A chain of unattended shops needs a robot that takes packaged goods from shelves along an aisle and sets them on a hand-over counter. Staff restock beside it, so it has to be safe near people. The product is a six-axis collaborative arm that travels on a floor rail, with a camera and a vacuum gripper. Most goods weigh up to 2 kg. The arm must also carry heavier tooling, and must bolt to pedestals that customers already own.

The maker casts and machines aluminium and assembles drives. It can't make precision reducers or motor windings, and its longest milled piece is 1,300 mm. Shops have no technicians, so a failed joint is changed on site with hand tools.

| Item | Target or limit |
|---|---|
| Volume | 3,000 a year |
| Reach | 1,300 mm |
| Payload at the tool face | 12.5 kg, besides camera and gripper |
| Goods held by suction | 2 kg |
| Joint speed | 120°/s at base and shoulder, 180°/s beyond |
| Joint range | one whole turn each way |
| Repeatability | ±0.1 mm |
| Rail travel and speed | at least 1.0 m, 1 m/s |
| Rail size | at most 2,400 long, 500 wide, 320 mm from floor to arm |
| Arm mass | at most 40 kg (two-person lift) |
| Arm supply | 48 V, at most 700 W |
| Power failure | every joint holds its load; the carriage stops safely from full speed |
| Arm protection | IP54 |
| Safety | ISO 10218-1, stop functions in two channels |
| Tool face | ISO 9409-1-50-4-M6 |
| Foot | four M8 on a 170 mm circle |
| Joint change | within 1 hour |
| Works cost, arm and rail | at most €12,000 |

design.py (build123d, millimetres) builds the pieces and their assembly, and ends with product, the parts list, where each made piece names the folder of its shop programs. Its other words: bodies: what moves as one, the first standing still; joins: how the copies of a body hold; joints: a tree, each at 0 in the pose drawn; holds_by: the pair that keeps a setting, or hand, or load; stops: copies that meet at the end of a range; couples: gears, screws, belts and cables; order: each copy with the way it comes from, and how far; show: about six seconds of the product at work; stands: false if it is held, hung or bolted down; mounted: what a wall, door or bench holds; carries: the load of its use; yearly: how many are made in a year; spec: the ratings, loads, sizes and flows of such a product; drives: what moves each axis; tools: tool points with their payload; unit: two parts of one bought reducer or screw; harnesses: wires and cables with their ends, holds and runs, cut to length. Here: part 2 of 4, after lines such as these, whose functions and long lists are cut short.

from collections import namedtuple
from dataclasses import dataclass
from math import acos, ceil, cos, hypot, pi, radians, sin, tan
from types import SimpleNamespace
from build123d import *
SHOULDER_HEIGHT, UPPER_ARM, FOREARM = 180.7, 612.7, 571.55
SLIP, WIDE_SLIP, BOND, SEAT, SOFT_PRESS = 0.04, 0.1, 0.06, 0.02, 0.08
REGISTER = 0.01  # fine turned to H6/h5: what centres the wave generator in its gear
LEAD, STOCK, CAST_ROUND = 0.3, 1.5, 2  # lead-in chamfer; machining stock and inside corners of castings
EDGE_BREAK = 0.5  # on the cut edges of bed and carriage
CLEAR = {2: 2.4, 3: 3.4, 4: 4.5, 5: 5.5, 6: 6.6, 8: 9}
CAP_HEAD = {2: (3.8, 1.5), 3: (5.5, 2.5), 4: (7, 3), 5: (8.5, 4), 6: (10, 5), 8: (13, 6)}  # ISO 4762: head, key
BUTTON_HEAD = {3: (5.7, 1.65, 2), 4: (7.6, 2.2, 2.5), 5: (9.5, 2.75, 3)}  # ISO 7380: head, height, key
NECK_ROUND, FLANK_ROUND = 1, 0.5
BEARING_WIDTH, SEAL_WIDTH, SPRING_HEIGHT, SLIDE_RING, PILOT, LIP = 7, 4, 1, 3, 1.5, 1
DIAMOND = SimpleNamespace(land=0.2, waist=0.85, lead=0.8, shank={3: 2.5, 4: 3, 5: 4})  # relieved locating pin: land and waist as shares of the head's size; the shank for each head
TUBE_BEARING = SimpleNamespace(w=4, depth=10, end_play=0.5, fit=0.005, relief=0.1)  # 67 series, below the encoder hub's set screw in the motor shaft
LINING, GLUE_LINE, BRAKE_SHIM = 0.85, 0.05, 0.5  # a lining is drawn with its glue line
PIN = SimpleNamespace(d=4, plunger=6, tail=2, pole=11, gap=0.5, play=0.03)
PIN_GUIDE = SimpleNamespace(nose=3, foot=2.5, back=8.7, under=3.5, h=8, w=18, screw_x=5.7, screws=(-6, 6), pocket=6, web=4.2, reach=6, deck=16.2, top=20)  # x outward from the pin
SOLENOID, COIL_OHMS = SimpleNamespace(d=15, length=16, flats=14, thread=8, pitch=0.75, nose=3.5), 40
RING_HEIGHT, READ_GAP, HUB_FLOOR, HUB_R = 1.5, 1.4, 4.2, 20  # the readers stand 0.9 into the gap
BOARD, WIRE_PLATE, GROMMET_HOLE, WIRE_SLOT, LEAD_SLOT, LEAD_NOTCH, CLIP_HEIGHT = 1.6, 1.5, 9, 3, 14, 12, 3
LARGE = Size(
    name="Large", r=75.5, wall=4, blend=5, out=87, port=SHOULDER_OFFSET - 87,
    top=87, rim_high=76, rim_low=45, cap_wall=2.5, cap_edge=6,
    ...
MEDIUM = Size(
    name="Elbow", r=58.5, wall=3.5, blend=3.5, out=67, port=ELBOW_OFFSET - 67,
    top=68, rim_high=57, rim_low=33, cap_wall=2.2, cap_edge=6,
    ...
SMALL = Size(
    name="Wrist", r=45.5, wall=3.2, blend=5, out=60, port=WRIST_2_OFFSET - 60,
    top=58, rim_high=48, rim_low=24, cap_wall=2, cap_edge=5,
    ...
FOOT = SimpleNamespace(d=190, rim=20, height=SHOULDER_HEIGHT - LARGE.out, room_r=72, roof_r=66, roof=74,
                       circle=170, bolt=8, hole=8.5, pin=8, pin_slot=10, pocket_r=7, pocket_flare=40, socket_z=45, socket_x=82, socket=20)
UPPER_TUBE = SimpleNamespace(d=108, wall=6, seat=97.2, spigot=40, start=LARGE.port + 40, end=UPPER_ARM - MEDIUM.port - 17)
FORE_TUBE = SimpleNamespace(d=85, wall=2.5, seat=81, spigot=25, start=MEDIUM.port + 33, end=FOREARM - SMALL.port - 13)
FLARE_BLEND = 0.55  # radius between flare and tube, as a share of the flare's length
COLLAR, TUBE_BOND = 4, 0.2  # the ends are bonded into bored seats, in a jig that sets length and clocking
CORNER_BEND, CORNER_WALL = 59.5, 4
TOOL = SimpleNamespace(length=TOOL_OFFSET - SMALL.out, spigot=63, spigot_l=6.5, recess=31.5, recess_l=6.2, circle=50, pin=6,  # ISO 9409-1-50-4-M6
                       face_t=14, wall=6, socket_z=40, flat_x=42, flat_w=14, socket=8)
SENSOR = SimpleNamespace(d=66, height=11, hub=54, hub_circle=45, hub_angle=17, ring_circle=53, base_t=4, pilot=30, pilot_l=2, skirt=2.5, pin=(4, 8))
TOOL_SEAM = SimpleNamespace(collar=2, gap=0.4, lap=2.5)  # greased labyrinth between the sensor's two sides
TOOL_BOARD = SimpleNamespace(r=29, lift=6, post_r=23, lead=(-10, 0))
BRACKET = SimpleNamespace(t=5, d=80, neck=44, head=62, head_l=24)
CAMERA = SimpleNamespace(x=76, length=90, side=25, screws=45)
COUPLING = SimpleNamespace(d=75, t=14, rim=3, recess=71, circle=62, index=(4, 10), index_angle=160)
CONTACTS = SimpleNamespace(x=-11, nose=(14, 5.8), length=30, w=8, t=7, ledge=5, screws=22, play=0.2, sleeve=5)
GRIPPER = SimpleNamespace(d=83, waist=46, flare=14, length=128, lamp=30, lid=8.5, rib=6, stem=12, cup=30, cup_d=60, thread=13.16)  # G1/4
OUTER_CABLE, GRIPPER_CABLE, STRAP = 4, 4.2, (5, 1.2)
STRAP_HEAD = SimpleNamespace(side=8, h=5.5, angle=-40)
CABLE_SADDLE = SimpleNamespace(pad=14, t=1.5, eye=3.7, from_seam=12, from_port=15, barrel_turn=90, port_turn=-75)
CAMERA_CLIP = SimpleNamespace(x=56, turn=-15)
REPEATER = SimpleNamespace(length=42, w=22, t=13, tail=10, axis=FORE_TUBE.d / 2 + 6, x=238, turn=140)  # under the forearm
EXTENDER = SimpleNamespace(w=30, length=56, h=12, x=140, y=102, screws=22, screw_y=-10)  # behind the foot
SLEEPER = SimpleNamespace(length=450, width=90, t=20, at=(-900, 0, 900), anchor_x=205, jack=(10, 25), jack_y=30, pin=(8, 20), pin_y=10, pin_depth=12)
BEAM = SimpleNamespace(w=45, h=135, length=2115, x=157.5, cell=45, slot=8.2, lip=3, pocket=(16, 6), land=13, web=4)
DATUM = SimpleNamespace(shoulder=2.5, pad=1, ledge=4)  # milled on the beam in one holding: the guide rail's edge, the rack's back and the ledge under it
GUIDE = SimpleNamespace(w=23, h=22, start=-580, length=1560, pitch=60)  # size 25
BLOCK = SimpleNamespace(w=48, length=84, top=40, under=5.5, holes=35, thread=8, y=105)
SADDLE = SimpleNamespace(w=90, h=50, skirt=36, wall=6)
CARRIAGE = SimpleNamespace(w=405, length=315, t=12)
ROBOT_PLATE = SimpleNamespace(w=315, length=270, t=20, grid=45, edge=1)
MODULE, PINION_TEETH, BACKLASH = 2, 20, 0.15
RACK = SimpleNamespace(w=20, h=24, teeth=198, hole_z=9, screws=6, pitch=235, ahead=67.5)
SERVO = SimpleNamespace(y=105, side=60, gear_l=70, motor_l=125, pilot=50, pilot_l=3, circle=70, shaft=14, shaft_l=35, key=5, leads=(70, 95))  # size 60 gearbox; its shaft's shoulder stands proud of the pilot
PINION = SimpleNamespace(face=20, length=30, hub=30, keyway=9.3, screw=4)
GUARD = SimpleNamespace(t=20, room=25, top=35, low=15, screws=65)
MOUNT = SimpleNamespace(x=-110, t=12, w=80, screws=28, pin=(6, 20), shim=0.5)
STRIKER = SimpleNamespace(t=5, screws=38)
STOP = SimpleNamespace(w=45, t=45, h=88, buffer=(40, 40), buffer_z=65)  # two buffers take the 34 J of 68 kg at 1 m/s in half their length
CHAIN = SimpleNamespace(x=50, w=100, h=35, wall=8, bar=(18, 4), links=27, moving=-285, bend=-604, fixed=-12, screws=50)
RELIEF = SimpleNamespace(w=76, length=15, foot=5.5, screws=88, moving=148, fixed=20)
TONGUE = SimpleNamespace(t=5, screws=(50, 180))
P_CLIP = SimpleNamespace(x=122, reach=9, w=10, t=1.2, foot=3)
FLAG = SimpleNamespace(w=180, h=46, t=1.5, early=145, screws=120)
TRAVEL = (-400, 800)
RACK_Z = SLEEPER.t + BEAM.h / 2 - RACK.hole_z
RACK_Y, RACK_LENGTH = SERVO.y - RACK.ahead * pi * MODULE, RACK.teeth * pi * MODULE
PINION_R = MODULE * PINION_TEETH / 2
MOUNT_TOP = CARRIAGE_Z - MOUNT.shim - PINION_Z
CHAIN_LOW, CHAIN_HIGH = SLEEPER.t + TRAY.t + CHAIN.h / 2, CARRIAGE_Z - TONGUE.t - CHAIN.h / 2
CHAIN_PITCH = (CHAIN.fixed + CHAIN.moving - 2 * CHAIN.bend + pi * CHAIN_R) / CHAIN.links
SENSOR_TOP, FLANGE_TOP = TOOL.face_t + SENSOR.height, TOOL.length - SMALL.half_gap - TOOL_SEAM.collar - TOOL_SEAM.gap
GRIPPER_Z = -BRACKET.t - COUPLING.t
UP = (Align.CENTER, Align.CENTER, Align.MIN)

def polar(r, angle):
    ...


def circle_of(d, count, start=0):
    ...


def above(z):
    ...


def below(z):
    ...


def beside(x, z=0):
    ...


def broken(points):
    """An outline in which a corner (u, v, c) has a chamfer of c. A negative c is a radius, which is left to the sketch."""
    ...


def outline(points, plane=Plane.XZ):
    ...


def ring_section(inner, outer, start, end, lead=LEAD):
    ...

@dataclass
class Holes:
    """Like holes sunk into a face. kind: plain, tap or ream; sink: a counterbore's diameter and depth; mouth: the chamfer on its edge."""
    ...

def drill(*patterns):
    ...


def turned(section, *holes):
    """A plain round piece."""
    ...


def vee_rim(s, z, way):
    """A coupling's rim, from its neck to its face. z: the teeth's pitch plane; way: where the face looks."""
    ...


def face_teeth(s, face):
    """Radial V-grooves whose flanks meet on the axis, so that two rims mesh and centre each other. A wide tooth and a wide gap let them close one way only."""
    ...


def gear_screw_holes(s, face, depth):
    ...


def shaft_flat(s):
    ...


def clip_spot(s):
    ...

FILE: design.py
def make_flexspline(s):
    r, brim, rim = s.flex_d / 2, s.spline_d / 2 + 2, (s.gear_d - REGISTER) / 2
    hat = [(r - 0.8, s.gear_face + 1), (r, s.gear_face + 1), (r, s.gear_back - 1.5), (brim, s.gear_back - 1.5), (brim, s.gear_back - 2.5), (rim, s.gear_back - 2.5),
           (rim, s.gear_back, LEAD), (brim, s.gear_back), (brim, s.gear_back - 0.7), (r - 0.8, s.gear_back - 0.7)]
    return turned(hat, gear_screw_holes(s, below(s.ring_face), s.ring_l))


def set_screw_holes(s):
    hub = shaft_flat(s) + s.set_screw + 1
    return [Holes(Plane((x * hub, 0, s.cam_back - s.set_screw), (0, 1, 0), (x, 0, 0)), [(0, 0)], s.set_screw, s.set_screw + 1, "tap") for x in (1, -1)]


def make_wave_generator(s):
    bore, cam, hub = s.cam_seat / 2, s.flex_d / 2 - 0.85, shaft_flat(s) + s.set_screw + 1
    return turned([(bore, s.cam_face), (cam, s.cam_face, 0.5), (cam, s.cam_face + s.cam_l, 0.5), (hub, s.cam_face + s.cam_l), (hub, s.cam_back), (bore, s.cam_back, 0.15)], *set_screw_holes(s))


def make_stator(s):
    bore, r = s.rotor_d / 2 + 0.5, (s.stator_d - BOND) / 2
    with BuildPart() as stator:
        revolve(outline(ring_section(2 * bore, 2 * r, s.stack_from, s.stack_to)), Axis.Z)
        revolve(outline(ring_section(2 * bore + 3, s.stator_d - 4, s.stack_from - s.turns, s.stack_to + s.turns, 1)), Axis.Z)  # potted end turns
    return stator.part


def make_rotor(s):
    return turned(ring_section(s.rotor_seat, s.rotor_d, s.stack_from, s.stack_to))


def ball_track(r):
    return [(r, 0), (r, 2), (r + 1.5, BEARING_WIDTH / 2), (r, BEARING_WIDTH - 2), (r, BEARING_WIDTH)]


def make_motor_bearing_inner(s):
    return turned([(s.shaft_d / 2, BEARING_WIDTH, LEAD), (s.shaft_d / 2, 0, LEAD), *ball_track(s.shaft_d / 2 + 1.9)])


def make_motor_bearing_outer(s):
    return turned([(s.bearing_d / 2, BEARING_WIDTH, LEAD), (s.bearing_d / 2, 0, LEAD), *ball_track(s.shaft_d / 2 + 1.95)])


def make_lip_seal(shaft, seat):
    """Two on the ground motor shaft shut the grease into the gear; the lip looks toward it, along -z."""
    lip, rim = shaft / 2, seat / 2
    return turned([(lip, 0.6), (lip + 0.8, 0), (lip + 1.4, 2.8), (rim - 1.2, 2.8), (rim - 1.2, 0), (rim, 0, LEAD), (rim, SEAL_WIDTH, LEAD), (lip + 0.6, SEAL_WIDTH), (lip, 1.2)])


def make_bearing_spring(s):
    return turned(ring_section(s.bearing_d - 5, s.bearing_d - 0.6, 0, SPRING_HEIGHT, 0))


def make_brake_spring(s):
    """Presses the star between two linings (friction 0.35), so that it slips at 5.1, 2.4 and 0.57 N m. The shim over it is chosen, from 0.1 to 0.9 in steps of 0.05,
    until a torque gauge shows that; it takes up the stack's 0.35 of scatter, and the spring stays at least 0.45, 0.45 and 0.35 from flat.
    At the joint the brake holds 510, 237 and 57 N m: 1.65 times the weight of arm and payload at shoulder and elbow.
    A power cut stops it with 730, 340 and 81 N m at most (friction 0.4, and the gear's own), under what the gears bear in an emergency stop."""
    disc = s.disc
    return turned([(disc.d / 2, 0), (disc.d / 2, disc.t), (disc.bore / 2, disc.fitted), (disc.bore / 2, disc.fitted - disc.t)])


def make_brake_shim(s):
    return turned(ring_section(s.star_seat + WIDE_SLIP, s.shim_d, 0, BRAKE_SHIM, 0))


def make_circlip(s):
    bore, ring = s.circlip.groove / 2, s.circlip
    with BuildPart() as circlip:
        with BuildSketch():
            Circle(bore + ring.width)
            Circle(bore, mode=Mode.SUBTRACT)
            Rectangle(2 * bore, 2, align=(Align.MIN, Align.CENTER), mode=Mode.SUBTRACT)
            with Locations(*(polar(bore + 0.6 * ring.width, angle) for angle in (-14, 14))):
                Circle(0.22 * ring.width, mode=Mode.SUBTRACT)
        extrude(amount=ring.t)
    return circlip.part


def make_brake_lining(s):
    return turned(ring_section(s.star_seat + 0.4, s.washer_d, 0, LINING, 0))


def make_tube_bearing_ring(s, outer):
    """Centres the output encoder's ring, 12 above it, within 0.02. Two opposed readers cancel what is left."""
    r, w, edge = s.tube_d / 2 + 0.2 + 0.05 * outer, TUBE_BEARING.w, (s.tube_bearing.d if outer else s.tube_bearing.bore) / 2
    return turned([(edge, w, 0.15), (edge, 0, 0.15), (r, 0), (r, 1), (r + 0.5, w / 2), (r, w - 1), (r, w)])


def make_encoder_ring(ring):
    return turned(ring_section(ring.bore, ring.d, 0, RING_HEIGHT, 0.2))


def make_brake_solenoid():
    """48 V for 30 ms gives 1,500 ampere-turns, which pull the plunger over 2.5 mm with 6 N against its 2 N spring; then it is pulsed down to 9 V."""
    r, top, thread, nose = SOLENOID.d / 2, SOLENOID.length, SOLENOID.thread / 2, SOLENOID.nose
    bore, coil, tail = PIN.d / 2 + 0.4, PIN.plunger / 2 + 0.15, PIN.tail / 2 + 0.4
    with BuildPart() as solenoid:
        revolve(outline([(bore, -nose), (thread, -nose, LEAD), (thread, 0), (r, 0, LEAD), (r, top, 0.5), (tail, top), (tail, PIN.pole + 0.1), (coil, PIN.pole + 0.1), (coil, 0), (bore, 0)], Plane.YZ), Axis.Z)
        with Locations(below(top)), PolarLocations(SOLENOID.flats / 2 + 1, 2):  # for the spanner
            Box(2, SOLENOID.d, 4, align=UP, mode=Mode.SUBTRACT)
    return solenoid.part


def make_brake_pin(s):
    """The solenoid's armature, drawn pulled up. Its head is the stop, and the grip for release by hand."""
    tip, step, head, r = s.star_z + s.stroke - s.plate_top - PIN_GUIDE.top, s.stroke + 0.5, SOLENOID.length + s.stroke, (PIN.d - PIN.play) / 2
    return turned([(0, tip), (r, tip, 0.2), (r, step), (PIN.plunger / 2, step), (PIN.plunger / 2, PIN.pole), (PIN.tail / 2, PIN.pole),
                   (PIN.tail / 2, head), (PIN.d, head), (PIN.d, head + 1.5), (0, head + 1.5)])


def make_grommet(s):
    bore, neck, lip = s.grommet / 2, GROMMET_HOLE / 2, GROMMET_HOLE / 2 + 0.7
    return turned([(bore, -1.5, 0.5), (lip, -1.5, 0.7), (lip, 0), (neck, 0), (neck, WIRE_PLATE), (lip + 1, WIRE_PLATE), (lip + 1, WIRE_PLATE + 1.2, 0.5), (bore, WIRE_PLATE + 1.2, 0.5)])


def clip_eye(s):
    return s.sleeve_r + s.grommet / 2 + 0.2, s.clip_y


def make_wire_clip(s):
    """Pushed into the board; its eye stands over the edge, and springs open at its slit to take the wires."""
    with BuildPart() as clip:
        with BuildSketch():
            SlotCenterPoint((Vector(clip_spot(s)) + Vector(clip_eye(s))) / 2, clip_spot(s), 4)
            with Locations(clip_eye(s)):
                Circle(s.grommet / 2 + 1)
                Circle(s.grommet / 2, mode=Mode.SUBTRACT)
                Rectangle(s.grommet, 0.6, align=(Align.MIN, Align.CENTER), mode=Mode.SUBTRACT)
        extrude(amount=CLIP_HEIGHT)
        with Locations(clip_spot(s)):
            add(turned([(0, 0), (1.48, 0), (1.48, -BOARD), (1.85, -BOARD), (1.1, -BOARD - 2), (0, -BOARD - 2)]))
            Box(0.9, 4, BOARD + 2, align=(Align.CENTER, Align.CENTER, Align.MAX), mode=Mode.SUBTRACT)
    return clip.part


def standoff_hole(d, length):
    return Holes(above(length), [(0, 0)], d, min(length - 1, 2 * d + 1.5), "tap")


def make_standoff(d, length, stud):
    with BuildPart() as standoff:
        with BuildSketch():
            RegularPolygon(CAP_HEAD[d][0] / 2, 6, major_radius=False, rotation=30)
        extrude(amount=length)
        with BuildSketch():
            Circle(d / 2)
        extrude(amount=-stud)
        drill(standoff_hole(d, length))
    return standoff.part


def socket_screw(section, key, top, depth):
    with BuildPart() as screw:
        revolve(outline(section), Axis.Z)
        with BuildSketch(above(top)):
            RegularPolygon(key / 2, 6, major_radius=False)
        extrude(amount=-depth, mode=Mode.SUBTRACT)
    return screw.part


def make_cap_screw(d, length):
    head, key = CAP_HEAD[d]
    return socket_screw([(0, -length), (d / 2, -length, 0.1 * d), (d / 2, 0), (head / 2, 0), (head / 2, d, 0.1 * d), (0, d)], key, d, 0.55 * d)


def make_button_screw(d, length):
    head, high, key = BUTTON_HEAD[d]
    dome = [(head / 2, 0), (head / 2, 0.2 * high), (0.42 * head, 0.6 * high), (0.25 * head, high), (0, high)]
    return socket_screw([(0, -length), (d / 2, -length, 0.1 * d), (d / 2, 0), *dome], key, high, 0.6 * high)


def make_set_screw(d, length):
    return socket_screw([(0, -length), (d / 2, -length, 0.12 * d), (d / 2, 0), (0, 0)], d / 2, 0, 0.4 * length)


def make_dowel(d, length):
    return turned([(0, 0), (d / 2, 0, 0.1 * d), (d / 2, length, 0.1 * d), (0, length)])


def make_diamond_pin(d):
    """Its head bears on two lands, along y. With 0.05 of play there, it lets its hole lie 0.12 nearer or further along x.
    The head is caught between the flange's face, at z = 0, and the floor of the gear's hole."""
    shank, head, land, waist = DIAMOND.shank[d] / 2, (d - SLIP) / 2, DIAMOND.land * d / 2, DIAMOND.waist * d / 2
    with BuildPart() as pin:
        revolve(outline([(0, -d - 1), (shank, -d - 1, 0.1 * d), (shank, 0), (head, 0), (head, d + DIAMOND.lead, 0.15 * d), (0, d + DIAMOND.lead)]), Axis.Z)
        with BuildSketch():
            Circle(d)
            Polygon((waist, 0), (land, head), (0, 0.6 * d), (-land, head), (-waist, 0), (-land, -head), (0, -0.6 * d), (land, -head), align=None, mode=Mode.SUBTRACT)
        extrude(amount=d + DIAMOND.lead, mode=Mode.SUBTRACT)
    return pin.part


# ================================================================ foot, tubes and corner piece
def foot_section():
    s, shoulder = LARGE, FOOT.height - LARGE.half_gap
    return [(FOOT.room_r, 0, 1), (FOOT.d / 2, 0, 1), (FOOT.d / 2, FOOT.rim), (s.seam_r, shoulder), (s.neck_r, shoulder, -NECK_ROUND), *vee_rim(s, FOOT.height, 1),
            (s.bore_r, FOOT.height + s.tip), (s.bore_r, FOOT.roof + 6), (FOOT.roof_r, FOOT.roof)]


FOOT_BOLTS = Holes(above(FOOT.rim), circle_of(FOOT.circle, 4, 45), FOOT.hole, FOOT.rim)
FOOT_PINS = circle_of(FOOT.circle, 2, 90)  # the first pin takes a round hole, the second a radial slot
FOOT_PIN = Holes(below(0), FOOT_PINS[:1], FOOT.pin + 0.03, 10, "ream", True)
FOOT_SOCKET = Holes(beside(FOOT.d / 2, FOOT.socket_z), [(0, 0)], FOOT.socket, 30, "tap", sink=(28, FOOT.d / 2 - FOOT.socket_x), fine=1.5)


def foot_pocket():
    """The line that a bolt pocket's round end follows, out to both sides."""
    x, y = polar(24, FOOT.pocket_flare)
    return [(FOOT.circle / 2 + x, y), (FOOT.circle / 2, 0), (FOOT.circle / 2 + x, -y)]


def make_foot():
    with BuildPart() as foot:
        revolve(outline(foot_section(), Plane.YZ), Axis.Z)
        with BuildSketch(above(FOOT.rim)):
            with PolarLocations(0, 4, 45):
                Polygon(*foot_pocket(), align=None)
            offset(amount=FOOT.pocket_r)
        extrude(amount=FOOT.height, mode=Mode.SUBTRACT)
        with BuildSketch(FOOT_PIN.face):
            with Locations(FOOT_PINS[1]):
                SlotOverall(FOOT.pin_slot, FOOT_PIN.d, rotation=90)
        extrude(amount=-FOOT_PIN.depth, mode=Mode.SUBTRACT)
        drill(FOOT_BOLTS, FOOT_PIN, FOOT_SOCKET)
        face_teeth(LARGE, above(FOOT.height))
    return foot.part


def make_base_socket():
    return turned([(0, -12), (FOOT.socket / 2, -12, 1), (FOOT.socket / 2, 0), (13, 0), (13, 12, 1), (11.5, 12), (11.5, 24, 0.5), (0, 24)])


def make_base_plug():
    """Angled; the cable leaves along -x."""
    with BuildPart() as plug:
        revolve(outline([(11.5, 14), (14, 14, 1), (14, 30, 1), (12.5, 30), (12.5, 56, 4), (0, 56), (0, 24), (11.5, 24)]), Axis.Z)
        revolve(outline([(0, 43), (0, 53), (-26, 53), (-36, 50), (-36, 43)]), Axis((0, 0, 43), (1, 0, 0)))
    return plug.part


def tube_section(tube):
    r, seat, depth, length = tube.d / 2, tube.seat / 2, tube.spigot + 1, tube.end - tube.start
    return [(seat, 0, LEAD), (r, 0), (r, length), (seat, length, LEAD), (seat, length - depth), (r - tube.wall, length - depth - 2), (r - tube.wall, depth + 2), (seat, depth)]


def make_tube(tube):
    return turned(tube_section(tube))


TUBE_ENDS = {"Shoulder tube end": (LARGE, UPPER_TUBE, UPPER_TUBE.start - LARGE.port), "Elbow tube end": (MEDIUM, UPPER_TUBE, UPPER_ARM - MEDIUM.port - UPPER_TUBE.end),
             "Corner tube end": (MEDIUM, FORE_TUBE, FORE_TUBE.start - MEDIUM.port), "Wrist tube end": (SMALL, FORE_TUBE, FOREARM - SMALL.port - FORE_TUBE.end)}


def tube_end_section(s, tube, length):
    """Toothed rim at z = 0, collar, flare down to the tube at z = length, and the spigot that is bonded into it."""
    spigot, collar = (tube.seat - TUBE_BOND) / 2, s.half_gap + COLLAR
    blend = ceil(FLARE_BLEND * (length - collar))
    return [*vee_rim(s, 0, -1)[::-1], (s.neck_r, s.half_gap, -NECK_ROUND), (s.seam_r, s.half_gap), (s.seam_r, collar), (tube.d / 2, length - blend / 2, -blend), (tube.d / 2, length),
            (spigot, length), (spigot, length + tube.spigot, 1), (spigot - 3, length + tube.spigot, 0.5), (spigot - 3, length - 2), (s.bore_r, collar), (s.bore_r, -s.tip)]


def make_tube_end(s, tube, length):
    with BuildPart() as end:
        revolve(outline(tube_end_section(s, tube, length)), Axis.Z)
        face_teeth(s, below(0))
    return end.part


def corner_bend(r, bore=0):
    """A quarter turn from the +z leg to the +x leg."""
    with BuildPart() as bend:
        with BuildSketch(above(CORNER_BEND)):
            Circle(r)
            if bore:
                Circle(bore, mode=Mode.SUBTRACT)
        revolve(axis=Axis((CORNER_BEND, 0, CORNER_BEND), (0, -1, 0)), revolution_arc=90)
    return bend.part


def make_corner():
    s = MEDIUM
    end = [(s.throat_r, CORNER_BEND), (s.seam_r, CORNER_BEND), (s.seam_r, s.port - s.half_gap), (s.neck_r, s.port - s.half_gap, -NECK_ROUND), *vee_rim(s, s.port, 1),
           (s.bore_r, s.port + s.tip), (s.bore_r, s.port - s.head_room), (s.throat_r, s.port - s.head_room)]
    with BuildPart() as rim:
        revolve(outline(end), Axis.Z)
        face_teeth(s, above(s.port))
    with BuildPart() as corner:
        add([corner_bend(s.seam_r, s.seam_r - CORNER_WALL), rim.part, rim.part.rotate(Axis((0, 0, 0), (1, 0, 1)), 180)])
    return corner.part


def strap_eye(tube):
    return tube.d / 2 + STRAP[1] + OUTER_CABLE / 2


def make_strap(tube):
    with BuildPart() as strap:
        with BuildSketch():
            Circle(tube.d / 2 + STRAP[1])
            with Locations((strap_eye(tube), 0)):
                Circle(OUTER_CABLE / 2 + STRAP[1] + 0.3)
                Circle(OUTER_CABLE / 2, mode=Mode.SUBTRACT)
            Circle(tube.d / 2, mode=Mode.SUBTRACT)
        extrude(amount=STRAP[0] / 2, both=True)
        with BuildSketch(Plane(Rot(0, 0, STRAP_HEAD.angle) * beside(tube.d / 2 + 0.2).location)):  # locking head
            RectangleRounded(STRAP_HEAD.side, STRAP_HEAD.side, 1.5)
        extrude(amount=STRAP_HEAD.h)
    return strap.part


def make_repeater():
    """Head of the active USB extension, taped to the tube, whose axis is z. Its socket looks toward the wrist, from z = 0."""
    with BuildPart() as repeater:
        with BuildSketch():
            with Locations((REPEATER.axis, 0)):
                RectangleRounded(REPEATER.t, REPEATER.w, 4)
        extrude(amount=-REPEATER.length)
        fillet(repeater.edges().group_by(Axis.Z)[0], 3)
        with Locations((REPEATER.axis, 0, -REPEATER.length - REPEATER.tail)):
            Cone(OUTER_CABLE / 2 + 0.7, OUTER_CABLE / 2 + 1.3, REPEATER.tail, align=UP)
        Cylinder(FORE_TUBE.d / 2, 4 * REPEATER.length, rotation=(0, 0, 180), mode=Mode.SUBTRACT)
    return repeater.part


def make_cable_saddle(r, turn):
    """A pad on a housing of radius r whose axis runs along z; its eye is swivelled by turn."""
    pad = CABLE_SADDLE
    with BuildPart() as saddle:
        revolve(outline(ring_section(2 * r, 2 * (r + pad.t), -pad.pad / 2, pad.pad / 2, 0), Plane.YZ), Axis.Z)
        Box(2 * r, pad.pad, pad.pad, align=(Align.MIN, Align.CENTER, Align.CENTER), mode=Mode.INTERSECT)
        with BuildSketch(Plane(Pos(r + pad.eye, 0, 0) * Rot(turn, 0, 0))):
            Circle(OUTER_CABLE / 2 + pad.t)
            Circle(OUTER_CABLE / 2, mode=Mode.SUBTRACT)
        extrude(amount=STRAP[0] / 2, both=True)
    return saddle.part


# ================================================================ tool flange, camera and gripper
def tool_flange_section():
    """It touches only the sensor, whose pilot centres it."""
    r, top, floor = SMALL.seam_r, FLANGE_TOP, TOOL.face_t - SENSOR.pilot_l - 0.5
    return [(0, TOOL.recess_l), (TOOL.recess / 2, TOOL.recess_l), (TOOL.recess / 2, 0, 0.5), (TOOL.spigot / 2, 0, 1), (TOOL.spigot / 2, TOOL.spigot_l), (r, TOOL.spigot_l, 2.5),
            (r, top, LEAD), (r - TOOL.wall, top, 0.5), (r - TOOL.wall, TOOL.face_t), (SENSOR.pilot / 2, TOOL.face_t, LEAD), (SENSOR.pilot / 2, floor), (0, floor)]


TOOL_THREADS = Holes(below(0), circle_of(TOOL.circle, 4, 45), 6, 9, "tap", True)
TOOL_PIN = Holes(below(0), [(TOOL.circle / 2, 0)], TOOL.pin, 6, "ream", True)
TOOL_SOCKET = Holes(beside(TOOL.flat_x, TOOL.socket_z), [(0, 0)], TOOL.socket, 4.5, "tap", fine=0.5)
TOOL_INNER = Holes(above(TOOL.face_t), [p for way in (-1, 1) for p in circle_of(SENSOR.hub_circle, 4, way * SENSOR.hub_angle)], 4, 7.5, "tap", True)
SENSOR_HUB = Holes(above(SENSOR_TOP), TOOL_INNER.spots, CLEAR[4], SENSOR.height, sink=(7.5, 5))
SENSOR_RING = Holes(above(SENSOR_TOP), circle_of(SENSOR.ring_circle, 6, 30), 4, 8, "tap")
BASE_SCREWS = Holes(above(SENSOR_TOP + SENSOR.base_t), SENSOR_RING.spots, CLEAR[4], SENSOR.base_t)
BASE_POSTS = Holes(BASE_SCREWS.face, circle_of(2 * TOOL_BOARD.post_r, 3, 60), 3, SENSOR.base_t, "tap")
BASE_WINDOW = Holes(beside(SMALL.rim_r, TOOL.socket_z + 1), [(0, 0)], 11, 7)
# One dowel on each side of the sensor clocks the tool face to the joint's teeth and carries the torque. Both slide into the sensor.
HUB_PIN = Holes(above(TOOL.face_t), [(-SENSOR.hub_circle / 2, 0)], SENSOR.pin[0] - SEAT, SENSOR.pin[1] / 2 + 0.5, "ream", True)
BASE_PIN = Holes(BASE_SCREWS.face, [(SENSOR.ring_circle / 2, 0)], HUB_PIN.d, SENSOR.base_t, "ream")
SENSOR_DOWELS = [Holes(face, pin.spots, SENSOR.pin[0] + SEAT, HUB_PIN.depth) for face, pin in ((below(TOOL.face_t), HUB_PIN), (above(SENSOR_TOP), BASE_PIN))]


def make_tool_flange():
    with BuildPart() as flange:
        revolve(outline(tool_flange_section(), Plane.YZ), Axis.Z)
        with BuildSketch(TOOL_SOCKET.face):
            Rectangle(SMALL.seam_r, TOOL.flat_w)
        extrude(amount=TOOL.wall, mode=Mode.SUBTRACT)
        drill(TOOL_THREADS, TOOL_PIN, TOOL_SOCKET, TOOL_INNER, HUB_PIN)
    return flange.part


def sensor_base_section():
    """Its skirt centres the sensor. Its collar takes the lip of the last seam band, so that neither the band's push nor its drag passes through the sensor."""
    s, floor, seat, foot = SMALL, SENSOR_TOP + SENSOR.base_t, (SENSOR.d + SEAT) / 2, SENSOR_TOP - SENSOR.skirt
    lap_r, lap, under, shoulder = s.seam_r - TOOL.wall - TOOL_SEAM.gap, FLANGE_TOP - TOOL_SEAM.lap, FLANGE_TOP + TOOL_SEAM.gap, TOOL.length - s.half_gap
    return [(15, SENSOR_TOP, LEAD), (seat, SENSOR_TOP), (seat, foot, LEAD), (s.rim_r, foot, 0.5), (s.rim_r, lap), (lap_r, lap, LEAD), (lap_r, under), (s.seam_r, under, LEAD), (s.seam_r, shoulder),
            (s.neck_r, shoulder, -NECK_ROUND), *vee_rim(s, TOOL.length, 1), (s.bore_r, TOOL.length + s.tip), (s.bore_r, floor), (15, floor, LEAD)]


def make_sensor_base():
    with BuildPart() as base:
        revolve(outline(sensor_base_section(), Plane.YZ), Axis.Z)
        drill(BASE_SCREWS, BASE_POSTS, BASE_PIN, BASE_WINDOW)
        face_teeth(SMALL, above(TOOL.length))
    return base.part


def make_force_sensor():
    hub, r, pilot, tip = SENSOR.hub / 2, SENSOR.d / 2, (SENSOR.pilot - SEAT) / 2, TOOL.face_t - SENSOR.pilot_l
    return turned([(0, tip), (pilot, tip, LEAD), (pilot, TOOL.face_t), (hub, TOOL.face_t), (hub, TOOL.face_t + 1), (r, TOOL.face_t + 1), (r, SENSOR_TOP, LEAD),
                   (SENSOR.hub_circle / 2, SENSOR_TOP), (SENSOR.hub_circle / 2, SENSOR_TOP - 1), (0, SENSOR_TOP - 1)], SENSOR_HUB, SENSOR_RING, *SENSOR_DOWELS)


TOOL_BOARD_HOLES = [(3.3, BASE_POSTS.spots), (6, [TOOL_BOARD.lead])]


def make_tool_board():
    with BuildPart() as board:
        Cylinder(TOOL_BOARD.r, BOARD, align=UP)
        drill(*(Holes(above(BOARD), spots, d, BOARD) for d, spots in TOOL_BOARD_HOLES))
    return board.part


def make_tool_socket():
    return turned([(0, -4), (TOOL.socket / 2, -4), (TOOL.socket / 2, 0), (5.5, 0), (5.5, 2, 0.5), (4, 2), (4, 9, 0.5), (0, 9)])


def make_tool_plug():
    """Angled; the cable leaves along -x."""
    with BuildPart() as plug:
        revolve(outline([(4, 3), (5.5, 3, 0.5), (5.5, 11, 0.4), (4.8, 11), (4.8, 24, 2), (0, 24), (0, 9), (4, 9)]), Axis.Z)
        revolve(outline([(0, 18), (0, 22), (-12, 22), (-20, 21), (-20, 18)]), Axis((0, 0, 18), (1, 0, 0)))
    return plug.part


CAMERA_CLIP_PLACE = Pos(CAMERA_CLIP.x, 0, -BRACKET.t) * Rot(0, 0, 180 + CAMERA_CLIP.turn) * Rot(180, 0, 0) * Pos(P_CLIP.reach, 0, 0)
BRACKET_HOLES = [Holes(above(BRACKET.t), TOOL_THREADS.spots, CLEAR[6], BRACKET.t), Holes(above(BRACKET.t), TOOL_PIN.spots, TOOL.pin + 0.02, BRACKET.t, "ream"),
                 Holes(above(BRACKET.t), [(CAMERA.x, y * CAMERA.screws / 2) for y in (-1, 1)], CLEAR[3], BRACKET.t),
                 Holes(above(BRACKET.t), [tuple(CAMERA_CLIP_PLACE.position)[:2]], 5, BRACKET.t, "tap")]


def bracket_blank():
    with BuildSketch() as blank:
        Circle(BRACKET.d / 2)
        Rectangle(CAMERA.x, BRACKET.neck, align=(Align.MIN, Align.CENTER))
        with Locations((CAMERA.x - 4, 0)):
            Rectangle(BRACKET.head_l, BRACKET.head)
        fillet(blank.vertices().filter_by_position(Axis.X, 1, 2 * CAMERA.x), 4)
        Circle(TOOL.recess / 2 + 0.15, mode=Mode.SUBTRACT)
    return blank.sketch


def make_camera_bracket():
    with BuildPart() as bracket:
        extrude(bracket_blank(), BRACKET.t)
        drill(*BRACKET_HOLES)
    return bracket.part


CAMERA_HOLES = Holes(above(0), [(0, y * CAMERA.screws / 2) for y in (-1, 1)], 3, 4.5, "tap")


def make_camera():
    with BuildPart() as camera:
        with BuildSketch():
            RectangleRounded(CAMERA.side, CAMERA.length, 9)
        extrude(amount=-CAMERA.side)
        fillet(camera.edges().group_by(Axis.Z)[-1], 3)
        chamfer(camera.edges().group_by(Axis.Z)[0], 1)
        drill(CAMERA_HOLES, Holes(below(-CAMERA.side), [(0, y) for y in (-32, -17, 12, 33)], 9, 1))  # lenses and projector
    return camera.part


def coupling_section():
    r, pilot, recess = COUPLING.d / 2, (TOOL.recess - SLIP) / 2, COUPLING.recess / 2
    return [(0, 4), (pilot, 4, 0.5), (pilot, -BRACKET.t), (r, -BRACKET.t, 0.5), (r, GRIPPER_Z - COUPLING.rim, LEAD), (recess, GRIPPER_Z - COUPLING.rim, LEAD), (recess, GRIPPER_Z), (0, GRIPPER_Z)]


COUPLING_BOLTS = Holes(below(GRIPPER_Z), TOOL_THREADS.spots, CLEAR[6], COUPLING.t, sink=(11, 6.5))
COUPLING_THREADS = Holes(below(GRIPPER_Z), circle_of(COUPLING.circle, 4, 20), 5, COUPLING.t, "tap")
COUPLING_PIN = Holes(below(GRIPPER_Z), TOOL_PIN.spots, TOOL.pin + 0.02, COUPLING.t, "ream")
COUPLING_INDEX = Holes(below(GRIPPER_Z), [polar(COUPLING.circle / 2, COUPLING.index_angle)], COUPLING.index[0] - SEAT, 6, "ream", True)  # its pin turns the gripper to the contacts
CONTACT_THREADS = Holes(below(CONTACTS.ledge), circle_of(CONTACTS.screws, 2), 2, 4.5, "tap")
CONTACT_SCREWS = Holes(below(GRIPPER_Z), [(CONTACTS.x + x, y) for x, y in CONTACT_THREADS.spots], CLEAR[2], CONTACTS.ledge, sink=(4.3, 2.3))
COUPLING_CABLE = Plane((-COUPLING.d / 2, 0, GRIPPER_Z + CONTACTS.ledge + CONTACTS.t / 2), (0, -1, 0), (-1, 0, 0)).location
CHANNEL_END = CONTACTS.x + (CONTACTS.length - CONTACTS.w) / 2


def make_gripper_coupling():
    """Contact block, cable and sleeve drop into a channel that is open at the back; the camera bracket closes it."""
    with BuildPart() as coupling:
        revolve(outline(coupling_section()), Axis.Z)
        with BuildSketch(above(GRIPPER_Z)):
            with Locations((CONTACTS.x, 0)):
                SlotOverall(*(side + CONTACTS.play for side in CONTACTS.nose))
        extrude(amount=CONTACTS.ledge, mode=Mode.SUBTRACT)
        with BuildSketch(above(GRIPPER_Z + CONTACTS.ledge)):
            SlotCenterPoint((-COUPLING.d / 2, 0), (CHANNEL_END, 0), CONTACTS.w + CONTACTS.play)
        extrude(amount=2 * COUPLING.t, mode=Mode.SUBTRACT)
        drill(COUPLING_BOLTS, COUPLING_THREADS, COUPLING_PIN, COUPLING_INDEX, CONTACT_SCREWS)
    return coupling.part


def make_cable_sleeve():
    """Fills the channel's mouth, and relieves the gripper's cable where it leaves the coupling"""
    with BuildPart() as sleeve:
        with Locations((0, -CONTACTS.t / 2, 0)):
            Box(CONTACTS.w + CONTACTS.play, COUPLING.t - CONTACTS.ledge, CONTACTS.sleeve, align=(Align.CENTER, Align.MIN, Align.MAX))
        Cone(GRIPPER_CABLE / 2 + 1.2, GRIPPER_CABLE / 2 + 0.6, 4, align=UP)
        Cylinder(GRIPPER_CABLE / 2, 2 * CONTACTS.sleeve, mode=Mode.SUBTRACT)
    return sleeve.part


def make_contact_block():
    with BuildPart() as block:
        with BuildSketch():
            SlotOverall(*CONTACTS.nose)
        extrude(amount=CONTACTS.ledge)
        with BuildSketch(above(CONTACTS.ledge)):
            SlotOverall(CONTACTS.length, CONTACTS.w)
        extrude(amount=CONTACTS.t)
        drill(Holes(below(0), [(2 * i, y) for i in range(-2, 3) for y in (-1.2, 1.2)], 1.2, 0.5), CONTACT_THREADS)
    return block.part


GRIPPER_BOLTS = Holes(below(-GRIPPER.length), COUPLING_THREADS.spots, CLEAR[5], GRIPPER.length, sink=(9.5, GRIPPER.length - 50))
GRIPPER_INDEX = Holes(above(0), [(x, -y) for x, y in COUPLING_INDEX.spots], COUPLING.index[0] + 0.2, 5)
GRIPPER_PORT = Holes(below(-GRIPPER.length), [(0, 0)], GRIPPER.thread, 11, "tap", fine=1.337)
GRIPPER_PANEL = Plane((0, COUPLING.d / 2 + 1.5, -GRIPPER.lamp), (-1, 0, 0), (0, 1, 0))
GRIPPER_SCREWS = Holes(GRIPPER_PANEL, [(x, -14) for x in (-15, 15)], 4, 8, "tap")

def make_gripper():
    r, head, body, lid = GRIPPER.d / 2, COUPLING.d / 2, -GRIPPER.waist - GRIPPER.flare, GRIPPER.lid - GRIPPER.length
    seams = [corner for z in (body - 1, lid) for corner in ((r, z + 0.5), (r - 0.7, z), (r, z - 0.5))]
    with BuildPart() as gripper:
        revolve(outline([(0, 0), (COUPLING.recess / 2 - 0.1, 0, 0.5), (COUPLING.recess / 2 - 0.1, -COUPLING.rim - 0.3), (head, -COUPLING.rim - 0.3, 0.5), (head, -GRIPPER.waist),
                         (r, body), *seams, (r, -GRIPPER.length, -4), (0, -GRIPPER.length)]), Axis.Z)
        with BuildSketch(GRIPPER_PANEL) as panel:
            Trapezoid(44, 38, 75)
            fillet(panel.vertices(), 4)
        extrude(amount=-12)
        with BuildSketch(Plane((0, r + 0.8, (body + lid) / 2), (0, 0, 1), (0, 1, 0))):
            SlotOverall(body - lid - GRIPPER.rib, GRIPPER.rib)
        extrude(amount=-2)
        drill(GRIPPER_BOLTS, GRIPPER_INDEX, GRIPPER_PORT, GRIPPER_SCREWS, Holes(GRIPPER_PANEL, [(0, 4)], 7, 3))
    return gripper.part


def make_gripper_lens():
    return turned([(0, -3), (3.5, -3), (3.5, 1.2, 1), (0, 1.2)])


def make_cup_stem():
    with BuildPart() as stem:
        revolve(outline([(0, 8), (GRIPPER.thread / 2, 8, 0.7), (GRIPPER.thread / 2, 0), (5, 0), (5, -GRIPPER.stem - 4), (0, -GRIPPER.stem - 4)]), Axis.Z)
        with BuildSketch():
            RegularPolygon(8.5, 6, major_radius=False)
        extrude(amount=-5)
        drill(Holes(above(8), [(0, 0)], 5, GRIPPER.stem + 12))
    return stem.part


def make_suction_cup():
    r, h = GRIPPER.cup_d / 2, GRIPPER.cup
    return turned([(5, 0), (9, 0), (9, -5), (r - 3, -13), (16, -20), (r, 1 - h), (r, -h), (r - 1.5, -h), (13.5, -20), (r - 6.5, -13), (5, -5.5)])


# ================================================================ rail
def lengthwise(y=0):
    """A section across the rail: x to the right, z up; it looks toward -y."""
    return Plane.XZ.offset(-y)


SLEEPER_BOLTS = Holes(below(0), [(x * BEAM.x, y) for x in (-1, 1) for y in (-25, 25)], CLEAR[8], SLEEPER.t, sink=(15, 10))
SLEEPER_ANCHORS = Holes(below(0), [(x * SLEEPER.anchor_x, 0) for x in (-1, 1)], 13, SLEEPER.t)
# The bed is dowelled and bolted at the works. On site two screws beside each anchor level it to 0.1; it is then grouted and anchored.
SLEEPER_JACKS = Holes(below(0), [(x, y * SLEEPER.jack_y) for x, _ in SLEEPER_ANCHORS.spots for y in (-1, 1)], SLEEPER.jack[0], SLEEPER.t, "tap")
SLEEPER_PINS = Holes(below(0), [(x * BEAM.x, y * SLEEPER.pin_y) for x in (-1, 1) for y in (-1, 1)], SLEEPER.pin[0] - SEAT, SLEEPER.t, "ream")
CHAIN_HOLES = Holes(above(CHAIN_LOW - CHAIN.h / 2 + CHAIN.bar[1]), [(x * CHAIN.screws / 2, CHAIN.fixed - CHAIN_PITCH / 2) for x in (-1, 1)], CLEAR[5], CHAIN.bar[1])
RELIEF_SPOTS = {end: [(x * RELIEF.screws / 2, y) for x in (-1, 1)] for end, y in (("fixed", RELIEF.fixed), ("moving", RELIEF.moving))}
SLEEPER_THREADS = Holes(above(SLEEPER.t), [(CHAIN.x + x, y) for x, y in CHAIN_HOLES.spots + RELIEF_SPOTS["fixed"]], 5, SLEEPER.t, "tap")


def sleeper_blank():
    with BuildSketch() as blank:
        Rectangle(SLEEPER.length, SLEEPER.width)
        chamfer(blank.vertices(), 2 * EDGE_BREAK)
    return blank.sketch


def make_sleeper():
    with BuildPart() as sleeper:
        extrude(sleeper_blank(), SLEEPER.t)
        chamfer(sleeper.edges().filter_by(Axis.Z, reverse=True), EDGE_BREAK)
        drill(SLEEPER_BOLTS, SLEEPER_ANCHORS, SLEEPER_JACKS, SLEEPER_PINS, SLEEPER_THREADS)
    return sleeper.part


def window(x0, x1, z0, z1, corner=2):
    return broken([(x0, z0, corner), (x1, z0, corner), (x1, z1, corner), (x0, z1, corner)])


def beam_section(stock=0):
    """Outline with three T-slots a side and the rack's pad and ledge, and the hollows. As extruded it has stock on sole, pad and ledge, and a flat top at the shoulder's height.
    The die breaks the long edges, by so much more at the milled faces that the break is left after milling."""
    w, (wide, deep), sill, top = BEAM.w / 2, BEAM.pocket, RACK_Z - SLEEPER.t, BEAM.h + DATUM.shoulder * bool(stock)

    def slot(k, face=w, more=0):
        half = [(face, -BEAM.slot / 2, EDGE_BREAK + more), (w - BEAM.lip, -BEAM.slot / 2), (w - BEAM.lip, -wide / 2), (w - BEAM.lip - deep, -wide / 2)]
        return [(x, BEAM.cell * (k + 0.5) + z, *c) for x, z, *c in half + [(x, -z, *c) for x, z, *c in half[::-1]]]

    pad, ledge = w + DATUM.pad + stock, w + DATUM.pad + DATUM.ledge
    seat = [(w, sill - DATUM.ledge), (ledge, sill - DATUM.ledge, 1), (ledge, sill + stock, EDGE_BREAK + stock), (pad, sill + stock),
            *slot(1, pad, stock), (pad, sill + RACK.h, EDGE_BREAK + stock), (w, sill + RACK.h)]
    right, left = ([(w, -stock, 1.5 + stock), *slot(0), *middle, *slot(2), (w, top, EDGE_BREAK + more)] for middle, more in ((seat, top - BEAM.h), (slot(1), 0)))
    floors = [BEAM.land - BEAM.web / 2, BEAM.cell, 2 * BEAM.cell, BEAM.h - BEAM.land + BEAM.web / 2]
    inner = w - BEAM.lip - deep - 3
    return broken(right + [(-p[0], *p[1:]) for p in left[::-1]]), [window(-inner, inner, a + BEAM.web / 2, b - BEAM.web / 2) for a, b in zip(floors, floors[1:])]


def extrusion(section, length, *holes):
    edge, hollows = section
    with BuildPart() as bar:
        extrude(outline(edge), length / 2, both=True)
        for hollow in hollows:
            extrude(outline(hollow), length / 2, both=True, mode=Mode.SUBTRACT)
        drill(*holes)
    return bar.part


GUIDE_HOLES = Holes(above(GUIDE.h), [(0, GUIDE.start + GUIDE.pitch * (k + 0.5)) for k in range(GUIDE.length // GUIDE.pitch)], 7, GUIDE.h, sink=(11, 9))
STOP_AT = [end + way * (CARRIAGE.length / 2 + STRIKER.t + STOP.buffer[1] + STOP.t / 2) for end, way in zip(TRAVEL, (-1, 1))]
STOP_BOLTS = Holes(above(STOP.h), [(x, y) for x in (-14, 14) for y in (-14, 14)], CLEAR[6], STOP.h, sink=(11, STOP.h - 31))
STOP_THREAD = Holes(lengthwise(-STOP.t / 2), [(0, STOP.buffer_z)], 8, 16, "tap", True)
BEAM_HALVES = {"Front beam": -1, "Rear beam": 1}  # two lengths that the mill can take, which meet on the middle sleeper


def beam_holes(side):
    """For the guide rail, the end stop, the sleepers' bolts and their dowels."""
    sole = Plane((0, 0, 0), (-1, 0, 0), (0, 0, -1))
    own = lambda spots: [(x, y) for x, y in spots if y * side > 0]
    return [Holes(above(BEAM.h), own(GUIDE_HOLES.spots), 6, BEAM.land, "tap"),
            Holes(above(BEAM.h), own((x, y + dy) for y in STOP_AT for x, dy in STOP_BOLTS.spots), 6, 10.5, "tap", True),
            Holes(sole, own((0, y + dy) for y in SLEEPER.at for _, dy in SLEEPER_BOLTS.spots[:2]), 8, BEAM.land, "tap"),
            Holes(sole, own((0, y + side * SLEEPER.pin_y) for y in SLEEPER.at), SLEEPER.pin[0] + REGISTER, BEAM.land, "ream")]


def rail_end(side):
    return GUIDE.start + GUIDE.length * (side > 0)


def make_beam(side):
    back, flank, foot, top = -BEAM.w / 2, -GUIDE.w / 2, BEAM.h - EDGE_BREAK, BEAM.h + DATUM.shoulder
    with BuildPart() as beam:
        with Locations((0, side * BEAM.length / 4)):
            add(extrusion(beam_section(), BEAM.length / 2))
        shoulder = outline([(back, foot), (flank, foot), (flank, top, EDGE_BREAK), (back, top, EDGE_BREAK)])  # the guide rail is drawn against it
        extrude(shoulder, abs(rail_end(side)), dir=(0, side, 0))
        drill(*beam_holes(side))
    return beam.part


def guide_section(gap=0):
    w = GUIDE.w / 2 + gap
    side = [(w, 0), (w, 7), (w - 3, 10), (w - 3, 13), (w, 16), (w, GUIDE.h + gap, 1.5)]
    return side + [(-p[0], *p[1:]) for p in side[::-1]]


def make_guide_rail():
    with BuildPart() as rail:
        extrude(outline(guide_section(), lengthwise(GUIDE.start)), GUIDE.length, dir=(0, 1, 0))
        drill(GUIDE_HOLES)
    return rail.part


BLOCK_HOLES = Holes(above(BLOCK.top), [(x * BLOCK.holes / 2, y * BLOCK.holes / 2) for x in (-1, 1) for y in (-1, 1)], 6, BLOCK.thread, "tap")


def make_guide_block():
    return extrusion((window(-BLOCK.w / 2, BLOCK.w / 2, BLOCK.under, BLOCK.top, 1), [guide_section(0.04)]), BLOCK.length, BLOCK_HOLES)


def saddle_section(stock=0):
    """Its top and the blocks' seat are milled parallel."""
    w, t, web = SADDLE.w / 2, SADDLE.wall, BLOCK.holes / 2
    seat = [(BLOCK.w / 2 + 1, -stock), (BLOCK.w / 2 + 2, 0)] * bool(stock)
    side = [*seat, (w - t, 0), (w - t, -SADDLE.skirt, 1), (w, -SADDLE.skirt, 1), (w, SADDLE.h + stock, 1.5 + stock)]
    hollows = [window(a, b, t, SADDLE.h - t) for a, b in ((t - w, -web - t), (t - web, web - t), (web + t, w - t))]
    return broken(side + [(-p[0], *p[1:]) for p in side[::-1]]), hollows


SADDLE_BOLTS = Holes(above(SADDLE.h), [(x, y + way * BLOCK.y) for way in (-1, 1) for x, y in BLOCK_HOLES.spots], CLEAR[6], SADDLE.h)
SADDLE_FLAG = Holes(Plane((-SADDLE.w / 2, 0, 12 - SADDLE.skirt), (0, -1, 0), (-1, 0, 0)), circle_of(FLAG.screws, 2), 4, SADDLE.wall, "tap")
STRIKER_HOLES = Holes(above(STRIKER.t), [(x * BLOCK.holes / 2, y * STRIKER.screws / 2) for x in (-1, 1) for y in (-1, 1)], CLEAR[5], STRIKER.t)
SADDLE_ENDS = [Holes(Plane((0, y * CARRIAGE.length / 2, SADDLE.h / 2), (1, 0, 0), (0, y, 0)), STRIKER_HOLES.spots, 5, 13, "tap", True) for y in (-1, 1)]


def make_saddle():
    return extrusion(saddle_section(), CARRIAGE.length, SADDLE_BOLTS, SADDLE_FLAG, *SADDLE_ENDS)


def make_striker_plate():
    """Closes a saddle's end, and meets the buffer's whole face."""
    with BuildPart() as plate:
        with BuildSketch():
            RectangleRounded(SADDLE.w, SADDLE.h, 2)
        extrude(amount=STRIKER.t)
        drill(STRIKER_HOLES)
    return plate.part


def plate_grid():
    """The robot plate's holes on their grid, clear of the foot."""
    spots = [(ROBOT_PLATE.grid * i, ROBOT_PLATE.grid * (j + 0.5)) for i in range(-3, 4) for j in range(-3, 3)]
    return [p for p in spots if hypot(*p) > FOOT.d / 2 + 10]


PLATE_GRID = Holes(above(ROBOT_PLATE.t), plate_grid(), CLEAR[8], ROBOT_PLATE.t, sink=(15, 10), mouth=EDGE_BREAK)
PLATE_BOLTS = [(x * 2 * ROBOT_PLATE.grid, y * 1.5 * ROBOT_PLATE.grid) for x in (-1, 1) for y in (-1, 1)] + [(0, y * 2.5 * ROBOT_PLATE.grid) for y in (-1, 1)]
PLATE_THREADS = Holes(above(ROBOT_PLATE.t), FOOT_BOLTS.spots, FOOT.bolt, ROBOT_PLATE.t, "tap")
PLATE_PINS = Holes(above(ROBOT_PLATE.t), FOOT_PINS, FOOT.pin - SEAT, 12, "ream", True)
PLATE_CLIP = Holes(above(ROBOT_PLATE.t), [(P_CLIP.x, 0)], 5, 10, "tap", True)
EXTENDER_HOLES = Holes(above(EXTENDER.h), [(x * EXTENDER.screws / 2, EXTENDER.screw_y) for x in (-1, 1)], CLEAR[4], EXTENDER.h)
PLATE_EXTENDER = Holes(above(ROBOT_PLATE.t), [(EXTENDER.x + x, EXTENDER.y + y) for x, y in EXTENDER_HOLES.spots], 4, 10, "tap", True)
MOUNT_THREADS = Holes(Plane((0, MOUNT_TOP, MOUNT.t / 2), (1, 0, 0), (0, 1, 0)), [(x * MOUNT.screws, 0) for x in (-1, 0, 1)], 6, 16, "tap", True)
MOUNT_PINS = Holes(MOUNT_THREADS.face, circle_of(MOUNT.screws, 2), MOUNT.pin[0] + REGISTER, 10, "ream", True)
CARRIAGE_PINS = Holes(above(CARRIAGE.t), [(MOUNT.x + MOUNT.t / 2, SERVO.y + y) for y, _ in MOUNT_PINS.spots], MOUNT.pin[0] - SEAT, CARRIAGE.t, "ream")
MOUNT_HOLES = Holes(below(0), circle_of(SERVO.circle, 4, 45), CLEAR[5], MOUNT.t, sink=(9.5, 5.5))
GUARD_THREADS = Holes(below(0), circle_of(GUARD.screws, 2), 4, MOUNT.t, "tap")
GUARD_HOLES = Holes(below(0), GUARD_THREADS.spots, CLEAR[4], GUARD.t, sink=(7.5, 7))
TONGUE_THREADS = Holes(above(TONGUE.t), [(x * TONGUE.screws[0] / 2, y * TONGUE.screws[1] / 2) for x in (-1, 1) for y in (-1, 1)], 5, TONGUE.t, "tap")
CARRIAGE_HOLES = [Holes(above(CARRIAGE.t), [(x + way * BEAM.x, y) for way in (-1, 1) for x, y in SADDLE_BOLTS.spots], CLEAR[6], CARRIAGE.t, sink=(11, 8.5), mouth=EDGE_BREAK),
                  Holes(above(CARRIAGE.t), [(MOUNT.x + MOUNT.t / 2, SERVO.y + y) for y, _ in MOUNT_THREADS.spots], CLEAR[6], CARRIAGE.t, sink=(11, 6.5)),
                  Holes(above(CARRIAGE.t), [(CHAIN.x + x, y) for x, y in TONGUE_THREADS.spots], CLEAR[5], CARRIAGE.t, sink=(9.5, 6.5)),
                  Holes(above(CARRIAGE.t), PLATE_BOLTS, 8, CARRIAGE.t, "tap")]


def plate_blank(plate):
    with BuildSketch() as blank:
        RectangleRounded(plate.w, plate.length, 6)
    return blank.sketch


def make_carriage_plate():
    with BuildPart() as plate:
        extrude(plate_blank(CARRIAGE), CARRIAGE.t)
        chamfer(plate.edges().filter_by(Axis.Z, reverse=True), EDGE_BREAK)
        drill(*CARRIAGE_HOLES, CARRIAGE_PINS)
    return plate.part


def make_robot_plate():
    with BuildPart() as plate:
        extrude(plate_blank(ROBOT_PLATE), ROBOT_PLATE.t)
        chamfer(plate.edges().group_by(Axis.Z)[-1], ROBOT_PLATE.edge)
        chamfer(plate.edges().group_by(Axis.Z)[0], EDGE_BREAK)
        drill(PLATE_GRID, PLATE_THREADS, PLATE_PINS, PLATE_CLIP, PLATE_EXTENDER)
    return plate.part


def make_extender():
    with BuildPart() as extender:
        with BuildSketch():
            RectangleRounded(EXTENDER.w, EXTENDER.length, 3)
        extrude(amount=EXTENDER.h)
        drill(EXTENDER_HOLES)
    return extender.part


def mount_blank(bore, top=MOUNT_TOP):
    with BuildSketch() as blank:
        with Locations((0, top)):
            Rectangle(MOUNT.w, top + MOUNT.w / 2, align=(Align.CENTER, Align.MAX))
        fillet(blank.vertices().group_by(Axis.Y)[0], 10)
        Circle(bore / 2, mode=Mode.SUBTRACT)
    return blank.sketch


def make_servo_mount():
    """Its top edge is milled in one set-up with the pilot bore, and dowelled to the carriage."""
    with BuildPart() as mount:
        extrude(mount_blank(SERVO.pilot), MOUNT.t)
        drill(MOUNT_HOLES, MOUNT_THREADS, MOUNT_PINS, GUARD_THREADS)
    return mount.part


def make_mount_shim():
    """Sets the backlash: it is cut in 0.3 to 0.8, and a step of 0.1 changes the backlash by 0.07."""
    with BuildPart() as shim:
        with BuildSketch():
            RectangleRounded(MOUNT.w, MOUNT.t, 1)
            with Locations(*MOUNT_THREADS.spots, *MOUNT_PINS.spots):
                Circle(CLEAR[6] / 2, mode=Mode.SUBTRACT)
        extrude(amount=MOUNT.shim)
    return shim.part


def guard_blank():
    """An arch over the pinion, whose feet end 3 above the rack."""
    with BuildSketch() as blank:
        with Locations((0, GUARD.top)):
            RectangleRounded(MOUNT.w, GUARD.top + GUARD.low, 3, align=(Align.CENTER, Align.MAX))
        Circle(GUARD.room, mode=Mode.SUBTRACT)
    return blank.sketch


def make_pinion_guard():
    with BuildPart() as guard:
        extrude(guard_blank(), GUARD.t)
        drill(GUARD_HOLES)
    return guard.part


SERVO_HOLES = Holes(below(0), MOUNT_HOLES.spots, 5, 12, "tap")


def make_rail_servo():
    pilot = (SERVO.pilot - SLIP) / 2
    with BuildPart() as servo:
        revolve(outline([(0, -SERVO.pilot_l), (pilot, -SERVO.pilot_l, 0.5), (pilot, 0), (SERVO.side / 2 - 1, 0), (SERVO.side / 2 - 1, SERVO.gear_l), (0, SERVO.gear_l)]), Axis.Z)
        for z, length in ((0, 15), (SERVO.gear_l - 15, SERVO.motor_l + 15)):
            with BuildSketch(above(z)):
                RectangleRounded(SERVO.side, SERVO.side, 4)
            extrude(amount=length)
        with Locations(*[(SERVO.side / 2, 0, SERVO.gear_l + z) for z in SERVO.leads]):  # outlets of the power and encoder cables
            Box(24, 24, 16)
        drill(SERVO_HOLES, Holes(below(-SERVO.pilot_l), [(0, 0)], SERVO.shaft + 3.1, SERVO.pilot_l + 25))
    return servo.part


def make_servo_shaft():
    r, step = (SERVO.shaft - SEAT) / 2, PINION.length - SERVO.shaft_l
    with BuildPart() as shaft:
        revolve(outline([(0, -SERVO.shaft_l), (r, -SERVO.shaft_l, 0.5), (r, step), (r + 1.5, step), (r + 1.5, 24.9), (0, 24.9)], Plane.YZ), Axis.Z)
        with Locations((r, 0, 2 - SERVO.shaft_l)):  # DIN 6885 key
            Box(4, SERVO.key - 0.02, PINION.length - 3, align=UP)
    return shaft.part


def pinion_blank():
    bore, tip, hub = SERVO.shaft / 2, PINION_R + MODULE, PINION.hub / 2
    return [(bore, 0), (tip, 0), (tip, PINION.face), (hub, PINION.face), (hub, PINION.length, LEAD), (bore, PINION.length, LEAD)]


PINION_THREAD = Holes(beside(PINION.hub / 2, (PINION.face + PINION.length) / 2), [(0, 0)], PINION.screw, PINION.hub / 2 - PINION.keyway, "tap")


def make_pinion():
    base, root, tip = PINION_R * cos(radians(20)), PINION_R - 1.25 * MODULE, PINION_R + MODULE
    involute = lambda r: tan(acos(base / r)) - acos(base / r)
    half = lambda r: ((pi * MODULE / 2 - BACKLASH) / (2 * PINION_R) + involute(PINION_R) - involute(r)) * 180 / pi
    radii = [base + (tip - base) * (k / 5) ** 1.5 for k in range(6)]
    with BuildSketch() as tooth:
        with BuildLine():
            flanks = [Spline(*[polar(r, way * half(r)) for r in radii]) for way in (-1, 1)]
            ThreePointArc(flanks[0] @ 1, (tip, 0), flanks[1] @ 1)
            Polyline(flanks[1] @ 0, polar(root - 1, half(base)), polar(root - 1, -half(base)), flanks[0] @ 0)
        make_face()
    with BuildPart() as pinion:
        with BuildSketch():
            Circle(root)
            with PolarLocations(0, PINION_TEETH):
                add(tooth.sketch)
            Circle(SERVO.shaft / 2, mode=Mode.SUBTRACT)
        extrude(amount=PINION.face)
        revolve(outline([(SERVO.shaft / 2, PINION.face), *pinion_blank()[3:]], Plane.YZ), Axis.Z)
        with BuildSketch():
            Rectangle(PINION.keyway, SERVO.key, align=(Align.MIN, Align.CENTER))
        extrude(amount=PINION.length, mode=Mode.SUBTRACT)
        drill(PINION_THREAD)
    return pinion.part


RACK_HOLES = Holes(beside(RACK.w, RACK.hole_z), [(RACK_LENGTH / 2 + RACK.pitch * (k - (RACK.screws - 1) / 2), 0) for k in range(RACK.screws)], CLEAR[6], RACK.w, sink=(11, 8))


def make_rack():
    lean = tan(radians(20))
    gap = [(way * (pi * MODULE / 4 + z * lean), RACK.h - MODULE + z) for way, z in ((-1, MODULE), (-1, -1.25 * MODULE), (1, -1.25 * MODULE), (1, MODULE))]
    teeth = [(pi * MODULE * (k + 0.5) + y, z) for k in range(RACK.teeth) for y, z in gap]
    with BuildPart() as rack:
        extrude(outline([(0, 0), (0, RACK.h), *teeth, (RACK_LENGTH, RACK.h), (RACK_LENGTH, 0)], beside(0)), RACK.w, dir=(1, 0, 0))
        drill(RACK_HOLES)
    return rack.part


SLOT_NUT_HOLE = Holes(above(-0.5), [(0, 0)], 6, 7.5, "tap")


def make_slot_nut():
    """z = 0 is the beam's face; the slot runs along x."""
    side = [(3.9, -0.5), (3.9, -BEAM.lip), (7.5, -BEAM.lip), (7.5, -8, 1)]
    with BuildPart() as nut:
        extrude(outline(side + [(-p[0], *p[1:]) for p in side[::-1]], beside(0)), 10, both=True)
        drill(SLOT_NUT_HOLE)
    return nut.part


def make_end_stop():
    with BuildPart() as stop:
        Box(STOP.w, STOP.t, STOP.h, align=UP)
        drill(STOP_BOLTS, STOP_THREAD)
    return stop.part


def make_buffer():
    d, length = STOP.buffer
    return turned([(0, -14), (4, -14, 0.6), (4, 0), (d / 2, 0), (d / 2, length, 1), (0, length)])


SWITCH_HOLE = Holes(above(12), [(0, 0)], CLEAR[6], 12)


def make_slot_switch():
    """z = 0 is the beam's face; the flag passes through the fork."""
    with BuildPart() as switch:
        with Locations((8, 0, 0)):
            Box(34, 18, 12, align=UP)
        with Locations((18, 0, 0)):
            Box(14, 18, 32, align=UP)
        with Locations((18, 4, (SADDLE.w - BEAM.w + FLAG.t) / 2)):
            Box(14, 12, 5, mode=Mode.SUBTRACT)
        drill(SWITCH_HOLE)
    return switch.part


def make_switch_flag():
    with BuildPart() as flag:
        with BuildSketch():
            with Locations((0, 8)):
                RectangleRounded(FLAG.w, FLAG.h, 3, align=(Align.CENTER, Align.MAX))
            with Locations(*SADDLE_FLAG.spots):
                Circle(CLEAR[4] / 2, mode=Mode.SUBTRACT)
        extrude(amount=FLAG.t)
    return flag.part
